**Kick-off: 50 mL dispensing syringe for our repeater pipette**

Laboratories that fill long rows of tubes want fewer refills. They need a disposable 50 mL syringe for the hand-held repeater pipette. We plan 500,000 a year, in boxes of 25, with as little as possible thrown away after each fill.

**The pipette is fixed.**
- It draws a rod up 50 mm for a full fill and returns it in steps of 1.0 to 5.5 mm, 1 mL per mm. It can push with 60 N.
- Its socket holds a crown 22.4 mm across and 3.0 mm thick. Seven equally spaced arched lugs reach 24.2 mm across and 4.2 mm high. Below is a 20 mm neck, free for 15 mm.
- Its jaws take a rod whose end stands 15 mm above the crown's face. The rod has a 7.2 mm end collar, a 5.0 mm groove and three more 7.2 mm collars at 2.9 mm pitch.

**Targets**
- A full 50 mL within 1%; tested with the pipette to ISO 8655.
- No more than 0.1 mL lost to play; under 0.6 mL left when empty.
- Reaches 35 mm into an 8 mm opening.
- Water at 5 mL/s needs no more than 40 N.
- No leak at 0.5 bar with thick liquids; no drip between doses.
- Level visible, marked every 10 mL.
- A loose piston resists a 50 N pull.
- Empty, at most 180 mm long, 60 mm across and 35 g.
- Made ready by a gloved hand without tools, with at most 0.5 N m.
- Works at 4 to 40 °C with water and ethanol; can be irradiated or gassed.
- Anything the user keeps survives 70% ethanol and 20 minutes at 121 °C.

We have the usual means of a laboratory-plastics firm: toolroom, machining, clean-room moulding, extrusion, printing, welding, assembly and packing. Suppliers offer rubber, springs, turned and stamped metal, film and sterilising.

# The design

**What 1 mL per millimetre decides**

The pipette moves 50 mm for 50 mL, so the piston needs 1,000 mm². That is a bore of 35.7 mm (π × 35.7² / 4 = 1,001 mm²). A tube slim enough to continue the 20 mm neck would have a bore of about 18 mm and deliver only 12.7 mL in that stroke. The barrel must therefore be much wider than the socket that holds it.

There are three load cases:
- **Dosing water.** This is lip friction plus flow resistance.
- **A full push of 60 N.** It runs through rod, piston, liquid, barrel and crown.
- **A blocked outlet.** With hardly any lip friction, 60 N gives 60 / 1,001 = 0.06 MPa, or 0.6 bar.

Any slack between crown and barrel comes straight off the dose, at 0.1 mL for each 0.1 mm.

**A wide barrel under a narrow crown**

The crown can't be moulded in one with the barrel. A 35.7 mm core could not leave through a 20 mm neck, and the piston could not enter. A second piece is needed in any case. Welding it on would throw it away with every fill, so I make it a reusable adapter and pack one in each box of 25. That is 20,000 adapters a year.

The adapter could snap on, but a snap needs clearance to close, and 0.2 mm of moulding scatter would cost 0.2 mL. A screw of several turns removes the play but makes a gloved hand regrip. I choose a bayonet with three helical ledges, firm after 56°. A ridge in the adapter first lands on the barrel's mouth. The lead is 10 mm, so the turn then closes the gap under the lugs by 10 × 56 / 360 = 1.6 mm, until the barrel's lugs and mouth are clamped between ledges and ridge.

**Emptying the cone**

A flat piston would stop above the barrel's cone and leave about 3.4 mL there. The head therefore has the same cone as the barrel, and the two meet at the bottom of the stroke. What remains is mostly the nozzle's bore, which widens from 1.4 to 5.0 mm, and comes to about 0.46 mL.

The nozzle is 42 mm long and 6.4 mm across at its root. It tapers to 3.7 mm and then to a chamfered end.

**A seal without rubber**

A rubber ring would add another wetted material and a crevice. Instead the HDPE head ends in a skirt, 0.7 mm thick at the lip, which flares to 36.1 mm. That is 0.4 mm over the bore, a strain of 0.4 / 36.1 = 1.1%. With the lip held to 36.005–36.19 mm and the bore to 35.59–35.775 mm, the interference stays between 0.23 and 0.60 mm.

Liquid pressure tends to shrink the head's rim away from the bore. A hoop rib, 31.8 mm across on the dry side, resists that.

The lip slides at an estimated 18 N. Water at 5 mL/s leaves the 1.4 mm outlet at 3.2 m/s, a velocity pressure of 5.3 kPa or 5.3 N on the piston. With losses I allow 7 N, so 25 N in all.

**A bore with no draft**

Half a degree of draft would change the bore by 2 × 50 × tan 0.5° = 0.87 mm over the stroke. That is more than the lip's whole interference, and nearly 5% of the volume per millimetre. The bore is therefore parallel, and only the outside is drafted. The wall grows from 1.0 mm at the shoulder to about 1.55 mm under the flange.

Clear medical polypropylene shows the liquid. A narrow slide in the tool sinks a tick 0.15 mm deep every 10 mm, where ethanol can't wipe it off.

A bead 0.2 mm high near the mouth stops a loose piston after 57 mm, 7 mm beyond the working stroke. It is low enough to strip off the core.

**Piston in two mouldings**

The rod has four wings, 11.8 mm across, which let air pass behind the piston. A 12.4 mm disc closes them off below the coupling. In a one-piece piston no straight core could reach the head's hollow past that disc. Head and rod are therefore moulded separately in HDPE and joined by an ultrasonic shear weld. At 60 N the weld sees 60 / (π × 12 × 1.4) = 1.1 MPa and has no play.

The rod's weakest section is the 5.0 mm groove around its 3 mm coring: 60 / 13 mm² = 4.6 MPa. In buckling, with I ≈ 260 mm⁴, a length of 113 mm and a warm modulus of 500 MPa, the winged section would carry about 100 N; the thinner coupling takes some 15 N off that.

**Ledges that clamp**

The ledges rise at 4°, well below the friction angle of about 14°, so they do not unwind. Tightened by hand, ledges and lugs spring by 0.08 mm and clamp with an estimated 38 N. The torque is 38 × (22.15 × tan 18.1° + 0.25 × 19.2) = 460 N mm.

The end stops stand 9° beyond the firm position and so take up 0.25 mm of scatter. Three pawls click in behind the lugs and guard against back-turn.

Ledges moulded inside the adapter would be undercuts and need a collapsing core or lifters. I put them on a separate bayonet ring, moulded with a straight pull and welded in. Three pawl windows interrupt the weld, leaving about 186 mm², so 60 N gives 0.3 MPa. Both pieces are polypropylene, which withstands the autoclave and welds to itself.

**Tooling and assembly**

All five pieces are injection moulded, and none is bought in:
- **Barrel:** gated on a flat on one lug's rim, away from seal and scale.
- **Head:** fed at its nose, so no seam or weld line crosses the lip.
- **Rod:** parted along two wings, with a pin that cores the coupling.
- **Adapter:** two slides form the shoulder and neck.

Assembly goes in this order:
1. Gauge bore and lip.
2. Weld the rod into the head, and the bayonet ring into the adapter.
3. Support the barrel's flange and press the piston over the bead, down to the cone.
4. Leak test, wrap and sterilise.
5. The user lowers the adapter over the rod and turns it clockwise until it clicks and is firm.

**Check against the brief**

- **Pipette interfaces:** met. Crown, neck and coupling follow the given sizes, and the rod ends 15.0 mm above the crown's face.
- **50 mL within 1%:** met for the barrel at 20 °C, where the bore's limits give ±0.52%. At 40 °C the bore's growth adds about 0.6%; if 1% applies there, its upper limit must come down. ISO 8655 with the pipette is to be tested.
- **Play under 0.1 mL:** to be tested. There is no free play. Above 38 N the mouth lifts off its ridge, by about 0.05 mm at 60 N. Reversing 18 N of lip friction also springs the rod by 2 × 18 × 92 / (42 × 900) = 0.09 mm, or 0.13 mm at the tightest fit. Unless the pipette takes that up, the wings must be thicker.
- **Residue under 0.6 mL:** to be tested; 0.46 mL with the head on its cone. The pipette must bring it within 0.14 mm of there; that stack of heights is to be worked out.
- **Reach:** met. The nozzle stays within 6.4 mm for over 41 mm.
- **40 N with water:** to be tested. The tightest fit raises the estimate to 18 × 0.6 / 0.4 + 7 = 34 N, and cold plastic adds to that; a quarter more friction makes 41 N. Closer limits on lip and bore must lower the greatest interference.
- **0.5 bar:** to be tested. A stored lip at least interference and 4 °C is estimated to hold 0.54 bar, so a blocked outlet at 0.6 bar may make it weep. The same limits must raise the least interference.
- **No drip:** to be tested, ethanol above all. The lip easily holds the liquid's 0.5 N.
- **Visible level and marks:** met, with clear polypropylene and five ticks below the adapter.
- **50 N pull on a loose piston:** to be tested; estimated at over 100 N.
- **Size and mass:** met, at 159.8 mm long, 52.8 mm across the grip ribs and 27 g.
- **Hand torque:** to be tested; estimated at 0.46 N m. No tools are needed.
- **Working range and sterilising:** to be tested on aged samples.
- **Ethanol and autoclave for the adapter:** to be tested, with attention to the weld and pawls.
- **Waste:** met in that the adapter is kept; barrel and piston are thrown away.

Two weak spots remain. A barrel and adapter that pair more than 0.1 mm tight wedge before the click and hold by friction alone. The ledges must sit 0.07 mm lower, to share the take-up evenly. The crown's face is plain, so a pipette that reads a size code there will not recognise the syringe. Whether ours reads one is still to be asked.

design.py (build123d, millimetres) builds the pieces and their assembly, and ends with product, the parts list, where each made piece names the folder of its shop programs. Its other words: bodies: what moves as one, the first standing still; joins: how the copies of a body hold; joints: a tree, each at 0 in the pose drawn; after: joints that move first; holds_by: the pair that keeps a setting, or hand, or load; lifted: off the floor for this move; stops: copies that meet at the end of a range; followers: pushed along until they touch; order: each copy with the way it comes from, and how far; show: about six seconds of the product at work; comes_out: pulls right out; part_of: the larger machine; limbs: a latch, tab or flap that bends as part of its piece; yearly: how many are made in a year; spec: the ratings, loads, sizes and flows of such a product; turn: leaves its place by turning; tolerances: datums, sizes and fits that matter, by piece.

FILE: design.py
from math import atan2, cos, degrees, pi, radians, sin, tan

from build123d import *

# All pieces are built on one axis, z, with 0 at the outlet.

DRAFT_ANGLE = 1
DRAFT = tan(radians(DRAFT_ANGLE))
UPRIGHT = (Align.CENTER, Align.CENTER, Align.MIN)
ROOT_R = 0.5  # inside corners
WELD, WELD_L = 0.2, 1.4  # the band that melts in an ultrasonic shear joint: overlap a side, and length

# Barrel
BORE, WALL = 35.7, 1.0  # the bore has no draft: 1 mL a millimetre all along
BORE_BAND = [-0.11, 0.075]  # keeps the dose within 0.5%
BARREL_D, BARREL_DRAFT_ANGLE = BORE + 2 * WALL, 0.5  # at the shoulder; the outside widens toward the mouth
TIP_D, TIP_CHAMFER = 2.3, 3.0
OUTLET_D = 1.4
NOZZLE_END_D, NOZZLE_ROOT_D, NOZZLE_L = 3.7, 6.4, 42.0
NOZZLE_WALL = 0.7
SHOULDER_Z, SHOULDER_R, MOUTH_Z = 51.0, 1.0, 116.5
CONE_SLOPE = 2 * (SHOULDER_Z - NOZZLE_L) / (BARREL_D - NOZZLE_ROOT_D)
THROAT_D = NOZZLE_ROOT_D - 2 * NOZZLE_WALL
ZERO_Z = SHOULDER_Z + 0.7  # the inner cone meets the bore here, and the graduation begins
LEAD_IN, LEAD_IN_L = 0.4, 1.5
BEAD_Z, BEAD_H, BEAD_RISE, BEAD_L = 112.2, 0.2, 0.35, 2.0  # resists pull-out
FLANGE_D, FLANGE_T = 41.5, 1.4
FLANGE_Z = MOUTH_Z - FLANGE_T
LUGS, LUG_D, LUG_H, LUG_RIM, LUG_R, LUG_ARC, LUG_AT = 3, 45.5, 3.0, 1.2, 0.8, 50, -42
LUG_Z = MOUTH_Z - LUG_H  # the rim's foot at the lug's middle
GATE_FLAT = 0.3  # on one lug: keeps the gate's stub clear of the adapter
RIB_T, GUSSET_D, GUSSET_L, GUSSET_AT, LONG_RIB_L = 0.8, 41.2, 11.0, 23.5, 9.5
SHORT_RIB_D, SHORT_RIB_L, SHORT_RIB_PITCH, RUN_OUT = 40.0, 4.0, 12, 0.05
CAPACITY_ML, TICKS = 50, 5
STROKE = round(CAPACITY_ML * 1000 / (pi * BORE**2 / 4), 1)
SCALE_AT, SCALE_DEPTH = -6, 0.15
TICK_W, TICK_ARC, LAST_TICK_ARC = 1.0, 8, 27

# Piston. No straight core reaches the head's hollow past the rod's disc, so the rod is welded into the head
SKIRT_H = 3.5
HEAD_T, HEAD_RIM_T = 2.0, 1.0  # along the axis; the cone thins toward the skirt, which springs
HEAD_TOP = ZERO_Z + SKIRT_H
HEAD_D, LIP_D = BORE - 0.3, BORE + 0.4  # the oversize lip is the seal
LIP_T, LIP_LAND = 0.7, 0.2
LIP_BAND = [-0.095, 0.09]  # leaves the lip 0.23 to 0.6 over the bore
HOLLOW_D = HEAD_D - 2 * LIP_T
HOOP_D, HOOP_T = 31.8, 1.3  # a rib on the dry side: keeps pressure from shrinking the rim off the bore
ROD_W, WING_ROOT, WING_EDGE = 11.8, 2.1, 1.8
EJECTOR_D, EJECTOR_PITCH, EJECTOR_Z, EJECTOR_DEPTH = 2.2, 8.9, 127.0, 0.1
SOCKET_D, SOCKET_BORE, SOCKET_STEP, SOCKET_FLOOR, SOCKET_H = 14.6, 12.0, 0.9, 47.2, 3.0
FOOT_T = 2.0
DISC_D, DISC_T, DISC_CONE, DISC_TOP = 12.4, 1.0, 0.8, 141.5
COLLAR_D, SHANK_D, GROOVE_D = 7.2, 6.7, 5.0  # for the jaws of a repeater pipette
COLLARS, COLLAR_Z, COLLAR_H, COLLAR_PITCH, COLLAR_R = 3, 146.8, 1.6, 2.9, 0.2
END_COLLAR_H, END_BEVEL, LENGTH = 1.6, 0.9, 159.8
CORING_D, CORING_L = 3.0, 17.0

# Adapter
RING_D, RING_Z, RING_TOP, RING_R = 51.8, 109.8, 120.2, 2.2
RIM_STEP_D, RIM_STEP_H, RIM_R = 49.8, 0.8, 0.3
GRIPS, GRIP_R, GRIP_H, GRIP_BEVEL, GRIP_TOP = 24, 1.1, 0.5, 0.6, 118.3
NECK_D, NECK_Z, NECK_R, NECK_BORE = 20.0, 124.5, 2.0, 15.5
ROOF_T = 2.0
COUNTERBORE_D, COUNTERBORE_H = 17.0, 6.0
CROWN_D, CROWN_Z, CROWN_H = 22.4, 141.8, 3.0  # for the socket of a repeater pipette; its face is plain
CROWN_TOP = CROWN_Z + CROWN_H
TEETH, TOOTH_D, TOOTH_W, TOOTH_H, TOOTH_FLANK, TOOTH_AT = 7, 24.2, 8.2, 4.2, 1.4, 12
SEAT_D, SEAT_T = 37.2, 1.2  # the ridge on which the barrel's mouth bears
GUIDE_D, GUIDE_Z, GUIDE_H, FUNNEL_D = DISC_D + 0.4, 124.8, 0.8, 19.0  # centres the rod for the pipette's jaws

# Bayonet: three self-locking helical ledges, turned until the pawls click and it is firm.
# They stand on a ring that is welded in behind the rim's seam, so that no ledge is an undercut
INSERT_D, INSERT_BORE, ENTRY_D, ENTRY_Z = 49.2, LUG_D + 0.6, 48.2, 111.2  # its mouth is chamfered to lead the lugs in
LEDGE_BORE, LEDGE_T, LEDGE_BEVEL = FLANGE_D + 0.6, 1.5, 0.4
LEAD, LEDGE_START, LEDGE_END, LOCK_TURN = 10.0, -18, 37.5, 56
NOSE_H, NOSE_ANGLE = 0.7, 25  # the ledge's nose draws in a lug that isn't quite home
PINCH = 0.08  # tightened by hand, ledges and lugs spring by this much and clamp with 38 N
SPARE_TURN = 9  # from firm to the end stop: takes up 0.25 of the mouldings' scatter
STOP_AT, STOP_L, STOP_T = LUG_ARC / 2 + SPARE_TURN, 2.8, 1.2
PAWL_BORE, PAWL_AT, PAWL_TOP = INSERT_BORE + 0.2, -27.5, MOUTH_Z - 0.3
PAWL_W, PAWL_T, PAWL_TIP_T, PAWL_SLIT = 5.0, 0.9, 0.65, 1.2  # the taper leaves it room to give
PIP_H, PIP_W, PIP_LAND, PIP_LEAD = 0.8, 1.2, 0.7, 1.1  # drops 0.4 behind the lug's end
PAWL_PATTERN = PAWL_BORE / 2, LUGS, LUG_AT + PAWL_AT


def cone_z(d):
    """Height of the barrel's inner cone at diameter d."""
    return ZERO_Z - (BORE - d) / 2 * CONE_SLOPE


def outside_d(z):
    """Diameter of the barrel's outside at height z."""
    return BARREL_D + 2 * (z - SHOULDER_Z) * tan(radians(BARREL_DRAFT_ANGLE))


def roof_z(d):
    """Height of the underside of the adapter's shoulder at diameter d."""
    return RING_TOP - ROOF_T + (NECK_Z - RING_TOP) * (RING_D - d) / (RING_D - NECK_D)


def radial(angle):
    """The plane through the axis at that angle: x is the radius, y the height."""
    return Plane(Rot(Z=angle) * Plane.XZ.location)


def corner(sketch, d, z):
    """The corner of a half section that lies at diameter d and height z."""
    return sketch.vertices().sort_by_distance((d / 2, z))[0]


def sector(inner_d, outer_d, z, height, start, arc):
    """Part of a ring, from the angle start on."""
    with BuildPart() as part:
        with BuildSketch(radial(start)), Locations((inner_d / 2, z)):
            Rectangle((outer_d - inner_d) / 2, height, align=Align.MIN)
        revolve(axis=Axis.Z, revolution_arc=arc)
    return part.part


def ramp(inner_d, z, start, end):
    """A helical shelf between two angles, bevelled below. At angle 0 its top lies at height z."""
    foot = z - LEDGE_T + LEAD * start / 360
    with BuildPart() as part:
        with BuildLine():
            Helix(LEAD, LEAD * (end - start) / 360, inner_d / 2, center=(0, 0, foot))
        with BuildSketch(Plane.XZ) as section:
            with Locations((inner_d / 2, foot)):
                Rectangle((ENTRY_D - inner_d) / 2, LEDGE_T, align=Align.MIN)
            chamfer(corner(section, inner_d, foot), LEDGE_BEVEL)
        sweep(is_frenet=True)
    return Rot(Z=start) * part.part


def lug():
    """A bayonet lug: its turned-down rim follows the adapter's ledge."""
    with BuildPart() as part:
        add(sector(BARREL_D, LUG_D, FLANGE_Z, FLANGE_T, -LUG_ARC / 2, LUG_ARC))
        add(sector(LUG_D - 2 * LUG_RIM, LUG_D, LUG_Z - LEDGE_T / 2, LUG_H, -LUG_ARC / 2, LUG_ARC))
        add(ramp(FLANGE_D, LUG_Z, -LUG_ARC, LUG_ARC), mode=Mode.SUBTRACT)
        fillet(part.edges().filter_by(Axis.Z).group_by(Axis.X)[-1], LUG_R)
    return part.part


def gusset(angle, outer_d, length):
    """A rib under the flange that runs out into the barrel's wall."""
    root, foot = BARREL_D / 2, MOUTH_Z - length
    with BuildPart() as part:
        with BuildSketch(radial(angle)):
            Polygon((root, foot), (outside_d(foot) / 2 - RUN_OUT, foot), (outer_d / 2, FLANGE_Z), (root, FLANGE_Z), align=None)
        extrude(amount=RIB_T / 2, both=True)
        draft(part.faces().filter_by(radial(angle)), Plane.XY.offset(FLANGE_Z), -BARREL_DRAFT_ANGLE)
    return part.part


def barrel_inside():
    """Outlet, nozzle, cone, bore, bead and lead-in, as (radius, height)."""
    r = BORE / 2
    return [(OUTLET_D / 2, 0), (NOZZLE_END_D / 2 - NOZZLE_WALL, TIP_CHAMFER), (THROAT_D / 2, cone_z(THROAT_D)),
            (r, ZERO_Z), (r, BEAD_Z), (r - BEAD_H, BEAD_Z + BEAD_RISE), (r, BEAD_Z + BEAD_L),
            (r, MOUTH_Z - LEAD_IN_L), (r + LEAD_IN, MOUTH_Z)]


def make_barrel():
    with BuildPart() as barrel:
        with BuildSketch(Plane.XZ) as section:
            Polygon((TIP_D / 2, 0), (NOZZLE_END_D / 2, TIP_CHAMFER), (NOZZLE_ROOT_D / 2, NOZZLE_L),
                    (BARREL_D / 2, SHOULDER_Z), (outside_d(FLANGE_Z) / 2, FLANGE_Z), (FLANGE_D / 2, FLANGE_Z),
                    (FLANGE_D / 2, MOUTH_Z), *reversed(barrel_inside()), align=None)
            fillet([corner(section, NOZZLE_ROOT_D, NOZZLE_L), corner(section, BARREL_D, SHOULDER_Z)], SHOULDER_R)
            fillet(corner(section, outside_d(FLANGE_Z), FLANGE_Z), ROOT_R)
        revolve(axis=Axis.Z)

        # Bayonet lugs, their gussets, and the ribs between them
        with PolarLocations(0, LUGS, LUG_AT):
            add(lug())
            add([gusset(side * GUSSET_AT, GUSSET_D, GUSSET_L) for side in (-1, 1)])
            add(gusset(180 / LUGS, GUSSET_D, LONG_RIB_L))
            add([gusset(180 / LUGS + k * SHORT_RIB_PITCH, SHORT_RIB_D, SHORT_RIB_L) for k in (-2, -1, 1, 2)])
        split(bisect_by=Plane.ZX.offset(LUG_D / 2 - GATE_FLAT), keep=Keep.BOTTOM)

        # Graduation: a tick for each 10 mL
        for k in range(1, TICKS + 1):
            z, arc = ZERO_Z + k * STROKE / TICKS, LAST_TICK_ARC if k == TICKS else TICK_ARC
            add(sector(outside_d(z) - 2 * SCALE_DEPTH, FLANGE_D, z - TICK_W / 2, TICK_W, SCALE_AT, arc), mode=Mode.SUBTRACT)
    return barrel.part


def head_front():
    """The piston's wetted cone and its lip, as (radius, height)."""
    return [(0, cone_z(THROAT_D)), (THROAT_D / 2, cone_z(THROAT_D)), (HEAD_D / 2, cone_z(HEAD_D)),
            (LIP_D / 2, HEAD_TOP - LIP_LAND), (LIP_D / 2, HEAD_TOP)]


def make_piston_head():
    def back(d, thickness=HEAD_T):
        """The dry side of the cone at diameter d."""
        return d / 2, cone_z(d) + thickness

    r, top = SOCKET_BORE / 2, SOCKET_FLOOR + SOCKET_H
    groove = [back(HOLLOW_D, HEAD_RIM_T), back(HOOP_D, HEAD_RIM_T)]
    hoop = [(HOOP_D / 2 - SKIRT_H * DRAFT, HEAD_TOP), (HOOP_D / 2 - HOOP_T + SKIRT_H * DRAFT, HEAD_TOP)]
    dish = [back(HOOP_D - 2 * HOOP_T, HEAD_RIM_T), back(SOCKET_D)]
    with BuildPart() as head:
        with BuildSketch(Plane.XZ) as section:
            Polygon(*head_front(), (LIP_D / 2 - LIP_T, HEAD_TOP), *groove, *hoop, *dish, (SOCKET_D / 2 - SOCKET_H * DRAFT, top),
                    (r + 2 * WELD, top), (r, SOCKET_FLOOR + WELD_L), (r, SOCKET_FLOOR), (r - SOCKET_STEP, SOCKET_FLOOR),
                    back(2 * (r - SOCKET_STEP)), back(THROAT_D), (0, back(THROAT_D)[1]), align=None)
            fillet([corner(section, 2 * x, z) for x, z in groove + dish], ROOT_R)
        revolve(axis=Axis.Z)
    return head.part


def make_piston_rod():
    disc_z, end_z, fall = DISC_TOP - DISC_T, LENGTH - END_COLLAR_H, DISC_D / 2 * DRAFT
    foot_r = SOCKET_BORE / 2 + WELD
    with BuildPart() as rod:
        # Four tapered wings
        with BuildSketch(Plane.XY.offset(SOCKET_FLOOR + WELD_L)) as cross:
            with PolarLocations(0, 4):
                Polygon((0, -WING_ROOT / 2), (ROD_W / 2, -WING_EDGE / 2), (ROD_W / 2, WING_EDGE / 2), (0, WING_ROOT / 2), align=None)
            fillet(cross.vertices().sort_by_distance((0, 0))[:4], ROOT_R)
        extrude(amount=disc_z - SOCKET_FLOOR - WELD_L)

        # Ejector pads
        with Locations(Plane.YZ.offset(WING_EDGE / 2 - EJECTOR_DEPTH) * Pos(Y=EJECTOR_Z)), GridLocations(EJECTOR_PITCH, 0, 2, 1):
            Cylinder(EJECTOR_D / 2, WING_EDGE, align=UPRIGHT, mode=Mode.SUBTRACT)

        # Foot, welded into the head's socket
        with BuildSketch(Plane.XZ), Locations((0, SOCKET_FLOOR)):
            Polygon((0, -fall), (foot_r, 0), (foot_r, FOOT_T), (0, FOOT_T + fall), align=None)
        revolve(axis=Axis.Z)

        # Disc and coupling, cored from the end
        with BuildSketch(Plane.XZ) as coupling:
            Polygon((0, disc_z - DISC_CONE), (DISC_D / 2, disc_z), (DISC_D / 2, DISC_TOP), (GROOVE_D / 2, DISC_TOP + fall),
                    (GROOVE_D / 2, end_z - END_BEVEL), (COLLAR_D / 2, end_z), (COLLAR_D / 2, LENGTH), (CORING_D / 2, LENGTH),
                    (CORING_D / 2 - CORING_L * DRAFT, LENGTH - CORING_L), (0, LENGTH - CORING_L), align=None)
            with Locations((GROOVE_D / 2, COLLAR_Z)):
                Rectangle((SHANK_D - GROOVE_D) / 2, (COLLARS - 1) * COLLAR_PITCH, align=Align.MIN)
                with GridLocations(0, COLLAR_PITCH, 1, COLLARS, align=Align.MIN):
                    Rectangle((COLLAR_D - GROOVE_D) / 2, COLLAR_H, align=Align.MIN)
            fillet(coupling.vertices().group_by(Axis.X)[-2], COLLAR_R)
        revolve(axis=Axis.Z)
    return rod.part


def insert_top():
    """The face on which the bayonet ring is welded home, as (radius, height)."""
    taper = (MOUTH_Z - ENTRY_Z) * DRAFT
    return [(INSERT_D / 2 - taper, MOUTH_Z), (INSERT_BORE / 2 + taper, MOUTH_Z)]


def adapter_inside():
    """Rim, seat of the bayonet ring, ridge for the barrel, funnel, rod guide and neck, as (radius, height)."""
    def roof(r):
        return r, roof_z(2 * r)

    seat_r, taper = SEAT_D / 2, (roof_z(SEAT_D) - MOUTH_Z) * DRAFT
    neck_z, waist_z = GUIDE_Z + 2 * GUIDE_H, CROWN_TOP - COUNTERBORE_H
    return [(RIM_STEP_D / 2, RING_Z), (RIM_STEP_D / 2, RING_Z + RIM_STEP_H), (INSERT_D / 2, ENTRY_Z), *insert_top(),
            roof(INSERT_BORE / 2), roof(seat_r + SEAT_T), (seat_r + SEAT_T - taper, MOUTH_Z), (seat_r + taper, MOUTH_Z),
            roof(seat_r), roof(FUNNEL_D / 2), (GUIDE_D / 2, GUIDE_Z), (GUIDE_D / 2, GUIDE_Z + GUIDE_H),
            (NECK_BORE / 2 - (waist_z - neck_z) * DRAFT, neck_z), (NECK_BORE / 2, waist_z)]


def grip_rib():
    """A half-round rib of the grip ring, about its own axis."""
    foot, dome = RING_Z + RIM_STEP_H, GRIP_TOP - GRIP_R
    r = GRIP_R - (dome - foot) * DRAFT
    with BuildPart() as part:
        with BuildSketch(radial(-90)) as section:
            Polygon((0, foot - GRIP_BEVEL), (GRIP_R - GRIP_BEVEL, foot - GRIP_BEVEL), (GRIP_R, foot),
                    (r, GRIP_TOP), (0, GRIP_TOP), align=None)
            fillet(corner(section, 2 * r, GRIP_TOP), GRIP_BEVEL)
        revolve(axis=Axis.Z, revolution_arc=180)
    return part.part


def crown_tooth():
    """An arched lug that steers the crown into the pipette's socket."""
    half, top = TOOTH_W / 2, CROWN_Z + TOOTH_H
    left, right = [(side * (half - TOOTH_FLANK * DRAFT), CROWN_Z + TOOTH_FLANK) for side in (-1, 1)]
    with BuildPart() as part:
        with BuildSketch(Plane.YZ):
            with BuildLine():
                Polyline(left, (-half, CROWN_Z), (half, CROWN_Z), right)
                ThreePointArc(right, (0, top), left)
            make_face()
        extrude(amount=TOOTH_D)
        with Locations((0, 0, CROWN_Z)):
            Cone(TOOTH_D / 2, TOOTH_D / 2 - 2 * TOOTH_H * DRAFT, 2 * TOOTH_H, rotation=(0, 0, 180), align=UPRIGHT, mode=Mode.INTERSECT)
            Cylinder(CROWN_D / 2, 2 * TOOTH_H, rotation=(0, 0, 180), align=UPRIGHT, mode=Mode.SUBTRACT)
    return part.part


def make_adapter():
    step_z, waist_z = RING_Z + RIM_STEP_H, CROWN_TOP - COUNTERBORE_H
    with BuildPart() as adapter:
        with BuildSketch(Plane.XZ) as section:
            Polygon((RING_D / 2, RING_Z), (RING_D / 2, step_z), (RING_D / 2 - (RING_TOP - step_z) * DRAFT, RING_TOP),
                    (NECK_D / 2, NECK_Z), (NECK_D / 2, CROWN_Z), (CROWN_D / 2, CROWN_Z), (CROWN_D / 2, CROWN_TOP),
                    (COUNTERBORE_D / 2, CROWN_TOP), (COUNTERBORE_D / 2 - COUNTERBORE_H * DRAFT, waist_z),
                    *reversed(adapter_inside()), align=None)
            fillet([corner(section, RING_D, RING_Z), corner(section, COUNTERBORE_D, CROWN_TOP)], RIM_R)
            fillet(corner(section, RING_D, RING_TOP), RING_R)
            fillet([corner(section, NECK_D, NECK_Z), corner(section, FUNNEL_D, roof_z(FUNNEL_D))], NECK_R)
            fillet([corner(section, d, roof_z(d)) for d in (INSERT_BORE, SEAT_D + 2 * SEAT_T, SEAT_D)], ROOT_R)
        revolve(axis=Axis.Z)
        with PolarLocations(RING_D / 2 + GRIP_H - GRIP_R, GRIPS):
            add(grip_rib())
        with PolarLocations(0, TEETH, TOOTH_AT):
            add(crown_tooth())
    return adapter.part


def ledge():
    """The ramp that draws a lug home, with its nose and its end stop."""
    nose_z = LUG_Z + LEAD * LEDGE_START / 360 - NOSE_H
    with BuildPart() as part:
        add(ramp(LEDGE_BORE, LUG_Z + PINCH, LEDGE_START, LEDGE_END))
        split(bisect_by=Plane(Pos(Z=nose_z) * Rot(Z=LEDGE_START) * Rot(X=NOSE_ANGLE)), keep=Keep.BOTTOM)
        with BuildSketch(Plane.XY.offset(LUG_Z)), PolarLocations(ENTRY_D / 2, 1, STOP_AT):
            Rectangle(STOP_L, STOP_T, align=(Align.MAX, Align.MIN))
        extrude(amount=PAWL_TOP - LUG_Z, taper=DRAFT_ANGLE)
    return part.part


def pawl():
    """An upright leaf with a pip, about the foot of its inner face. It is bent only while a lug passes."""
    lean = (PAWL_TOP - ENTRY_Z) * DRAFT
    outward, downward = (Align.MIN, Align.CENTER), (Align.CENTER, Align.MAX)
    with BuildPart() as part:
        with BuildSketch(Plane.XY.offset(ENTRY_Z)):
            Rectangle(PAWL_T, PAWL_W, align=outward)
        with BuildSketch(Plane.XY.offset(PAWL_TOP)), Locations((-lean, 0)):
            Rectangle(PAWL_TIP_T, PAWL_W - 2 * lean, align=outward)
        loft(ruled=True)
        with BuildSketch(Plane.YZ), Locations((0, PAWL_TOP)):
            Rectangle(PIP_W + 2 * PIP_LEAD, PIP_LAND + PIP_LEAD, align=downward)
        with BuildSketch(Plane.YZ.offset(-PIP_H)), Locations((0, PAWL_TOP)):
            Rectangle(PIP_W, PIP_LAND, align=downward)
        loft(ruled=True)
    return part.part


def make_bayonet_ring():
    r = INSERT_D / 2
    with BuildPart() as ring:
        with BuildSketch(radial(180)):
            Polygon((ENTRY_D / 2, RING_Z), (r, RING_Z), (r, ENTRY_Z), (r + WELD, ENTRY_Z), (r + WELD, ENTRY_Z + WELD_L),
                    (r - WELD_L * DRAFT, ENTRY_Z + WELD_L), *insert_top(), (INSERT_BORE / 2, LUG_Z), (INSERT_BORE / 2, ENTRY_Z), align=None)
        revolve(axis=Axis.Z)

        # A window for each pawl
        with BuildSketch(Plane.XY.offset(MOUTH_Z)), PolarLocations(*PAWL_PATTERN):
            Rectangle(PAWL_W, PAWL_W + 2 * PAWL_SLIT)
        extrude(amount=ENTRY_Z - MOUTH_Z, taper=DRAFT_ANGLE, mode=Mode.SUBTRACT)
        with PolarLocations(*PAWL_PATTERN):
            add(pawl())
        with PolarLocations(0, LUGS, LUG_AT):
            add(ledge())
    return ring.part


ROLL = 202.5
REST_R = (RING_D / 2 + GRIP_H - GRIP_R) * cos(pi / GRIPS) + GRIP_R
LEAN = atan2(REST_R - BARREL_D / 2, RING_Z + RIM_STEP_H - SHOULDER_Z - SHOULDER_R / 2)
OUTLET_HEIGHT = REST_R * cos(LEAN) - (RING_Z + RIM_STEP_H) * sin(LEAN)
POSE = Pos(Z=OUTLET_HEIGHT) * Rot(Y=90 - degrees(LEAN)) * Rot(Z=ROLL)
AXIS = [cos(LEAN), 0, sin(LEAN)]


def at(z, r=0):
    return list((POSE * Pos(r, 0, z)).position)


def pawl_limb(name, place):
    box, margin = (place * pawl()).bounding_box(), Vector(0.05, 0.05, 0)
    root, lift = POSE * place * Pos(PAWL_T / 2, 0, ENTRY_Z), Vector(0, 0, 0.05)
    return {"name": name, "of": "Bayonet ring-1", "box": [list(box.min - margin + lift), list(box.max + margin + lift)],
            "at": list(root.position), "axis": list(root.y_axis.direction), "range": [0, 7]}


if __name__ == "__main__":
    assembly = Compound(children=[
        POSE * make_barrel(),  # Barrel-1
        POSE * make_piston_head(),  # Piston head-1
        POSE * make_piston_rod(),  # Piston rod-1
        POSE * make_adapter(),  # Adapter-1
        POSE * make_bayonet_ring(),  # Bayonet ring-1
    ])

TRAVEL = BEAD_Z - HEAD_TOP
LIFT_OFF = round(LENGTH - RING_Z) + 2
SEAL, SEAT, BAYONET = ["Piston head-1", "Barrel-1"], ["Adapter-1", "Barrel-1"], ["Bayonet ring-1", "Barrel-1"]
LIP_N, BREAKAWAY_N, ADAPTER_N = 18, 21, 0.1  # the lip's friction, sliding and from rest; the adapter's weight
WET_N = LIP_N + 7  # with water at 5 mL a second through the outlet
TOUCH = 360 * PINCH / LEAD  # degrees before firm at which the ledges meet the lugs
FIRM, UNDO, CLICK, DRAG = 460, 340, 130, 45  # N mm: the wedge on and off; the pawls climbing a lug, and riding on it
LOCKING = [[LOCK_TURN, 1], [54, 1], [52.5, CLICK], [51, DRAG], [3.7, DRAG], [TOUCH, 1], [0, FIRM]]
UNLOCKING = [[0, UNDO], [TOUCH, CLICK], [3.7, DRAG], [51, DRAG], [54, 1], [LOCK_TURN, 1]]
PAWLS = [pawl_limb(f"pawl {k}", place) for k, place in enumerate(PolarLocations(*PAWL_PATTERN), 1)]
LOCK = [BAYONET, SEAT, *(limb["name"] for limb in PAWLS)]
BY_RING = {"grip": "Adapter-1", "at": at((RING_Z + GRIP_TOP) / 2, RING_D / 2), "hold": "Barrel-1", "source": "worked"}
BY_ROD = {"joint": "stroke", "grip": "Piston rod-1", "at": at(COLLAR_Z + COLLAR_PITCH), "hold": "Barrel-1", "source": "worked"}

product = {
    "name": "Repeater dispenser syringe tip, 50 mL, with adapter",
    "yearly": 500000,
    "part_of": "repeater pipette",
    "pieces": {
        "Barrel": {"folder": "barrel", "material": "PP medical", "finish": "clear"},
        "Piston head": {"folder": "piston_head", "material": "HDPE", "finish": "#ececec plastic"},
        "Piston rod": {"folder": "piston_rod", "material": "HDPE", "finish": "#ececec plastic"},
        "Adapter": {"folder": "adapter", "material": "PP", "finish": "#9aa2a6 plastic"},
        "Bayonet ring": {"folder": "bayonet_ring", "material": "PP", "finish": "#9aa2a6 plastic"},
    },
    "bodies": {"barrel": ["Barrel-1"], "piston": ["Piston head-1", "Piston rod-1"], "adapter": ["Adapter-1", "Bayonet ring-1"]},
    "joins": [["Piston rod-1", "Piston head-1", "weld"], ["Bayonet ring-1", "Adapter-1", "weld"]],
    "joints": [
        {"name": "stroke", "type": "slide", "on": "barrel", "moves": "piston", "at": at(HEAD_TOP), "axis": AXIS,
         "range": [0, TRAVEL], "holds_by": SEAL},
        {"name": "bayonet", "type": "turn-slide", "on": "barrel", "moves": "adapter", "at": at(MOUTH_Z), "axis": AXIS,
         "range": {"turn": [0, LOCK_TURN], "slide": [0, LIFT_OFF]}, "after": {"bayonet.turn": LOCK_TURN},
         "comes_out": True, "lifted": True, "holds_by": BAYONET},
    ],
    "limbs": PAWLS,
    "followers": [{"joint": limb["name"], "between": [limb["name"], "Barrel-1"], "toward": -1} for limb in PAWLS],
    "stops": [
        {"joint": "stroke", "at": 0, "between": SEAL},
        # In use the pipette ends the stroke; a pull of over 100 N drags the lip over the bead
        {"joint": "stroke", "at": TRAVEL, "between": SEAL},
        # The ledges wedge firm here; the end stops stand SPARE_TURN further on
        {"joint": "bayonet.turn", "at": 0, "between": BAYONET},
        {"joint": "bayonet.slide", "at": 0, "between": SEAT},
    ],
    "order": [
        {"put": ["Barrel-1"]},
        {"group": "piston", "steps": [{"put": ["Piston head-1"]}, {"put": ["Piston rod-1"], "from": AXIS, "travel": 15}]},
        {"put": ["@piston"], "from": AXIS, "travel": MOUTH_Z - NOZZLE_L},
        {"group": "adapter", "steps": [{"put": ["Bayonet ring-1"]}, {"put": ["Adapter-1"], "from": AXIS, "travel": 15}]},
        {"put": ["@adapter"], "from": AXIS, "travel": LIFT_OFF, "turn": {"at": at(MOUTH_Z), "axis": AXIS, "angle": LOCK_TURN}},
    ],
    "show": [
        {"move": {"stroke": STROKE}, "seconds": 1.2},
        *[{"move": {"stroke": k * STROKE / TICKS}, "seconds": 0.45} for k in reversed(range(TICKS))],
        {"move": {"bayonet.turn": LOCK_TURN}, "seconds": 0.6},
        {"move": {"bayonet.slide": LIFT_OFF}, "seconds": 0.8},
        {"move": {"bayonet.slide": 0}, "seconds": 0.8},
        {"move": {"bayonet.turn": 0}, "seconds": 0.6},
    ],
    "tolerances": {
        "Barrel": {"features": [{"at": [BORE / 2, 0, ZERO_Z + STROKE / 2], "size": BORE_BAND}]},
        "Piston head": {"features": [{"at": [LIP_D / 2, 0, HEAD_TOP - LIP_LAND / 2], "size": LIP_BAND}]},
    },
    "spec": {
        "size": [LENGTH, RING_D + 2 * GRIP_H, RING_D + 2 * GRIP_H],
        "grams": 27,
        "wetted": SEAL,
        "meets": ["water", "ethanol"],  # the adapter alone is also autoclaved
        "range_c": [4, 40],
        "bar": 0.5,
        "loads": [{"in": "Barrel-1", "bar": 0.5}, {"joint": "stroke", "newtons": 60}, {"joint": "bayonet.turn", "newton_metres": 0.5}],
        # The hand moves the rod through the pipette's slide and pawl, which also holds the crown
        "work": [{"drive": "stroke", "by": "hand", "out": "stroke", "travel": STROKE, "newtons": WET_N}],
        "flows": [{"of": "water", "bar": 0.5, "in": at(TIP_CHAMFER / 2), "out": at(NOZZLE_L), "open": {"stroke": STROKE}, "bore": 1}],
        "acts": [
            {"act": "put adapter on", "joint": "bayonet.slide", "from": LIFT_OFF, "to": 0, **BY_RING, "by": [],
             "curve": [[LIFT_OFF, ADAPTER_N], [0, ADAPTER_N]]},
            {"act": "twist adapter to lock", "joint": "bayonet.turn", "from": LOCK_TURN, "to": 0, **BY_RING, "by": LOCK,
             "curve": LOCKING},
            {"act": "push crown into pipette", "mate": "repeater pipette", "grip": "Adapter-1", "at": at(CROWN_Z, CROWN_D / 2),
             "by": ["hooks and jaws of the pipette"], "curve": [[0, 0], [10, 3], [14, 12], [15, 5]], "source": "estimated"},
            {"act": "draw piston to fill", "from": 0, "to": STROKE, **BY_ROD, "by": [SEAL, "suction"],
             "curve": [[0, BREAKAWAY_N], [1, WET_N], [STROKE, WET_N]]},
            {"act": "dispense a step of 1 mL", "from": STROKE, "to": STROKE - 1, **BY_ROD, "by": [SEAL, "back pressure"],
             "curve": [[STROKE, BREAKAWAY_N], [STROKE - 0.5, WET_N], [STROKE - 1, LIP_N]]},
            {"act": "push piston to empty", "from": STROKE - 1, "to": 0, **BY_ROD, "by": [SEAL, "back pressure"],
             "curve": [[STROKE - 1, BREAKAWAY_N], [STROKE - 2, WET_N], [0, WET_N]]},
            {"act": "twist adapter to unlock", "joint": "bayonet.turn", "from": 0, "to": LOCK_TURN, **BY_RING, "by": LOCK,
             "curve": UNLOCKING},
            {"act": "take adapter off", "joint": "bayonet.slide", "from": 0, "to": LIFT_OFF, **BY_RING, "by": [],
             "curve": [[0, ADAPTER_N], [LIFT_OFF, ADAPTER_N]]},
        ],
    },
}
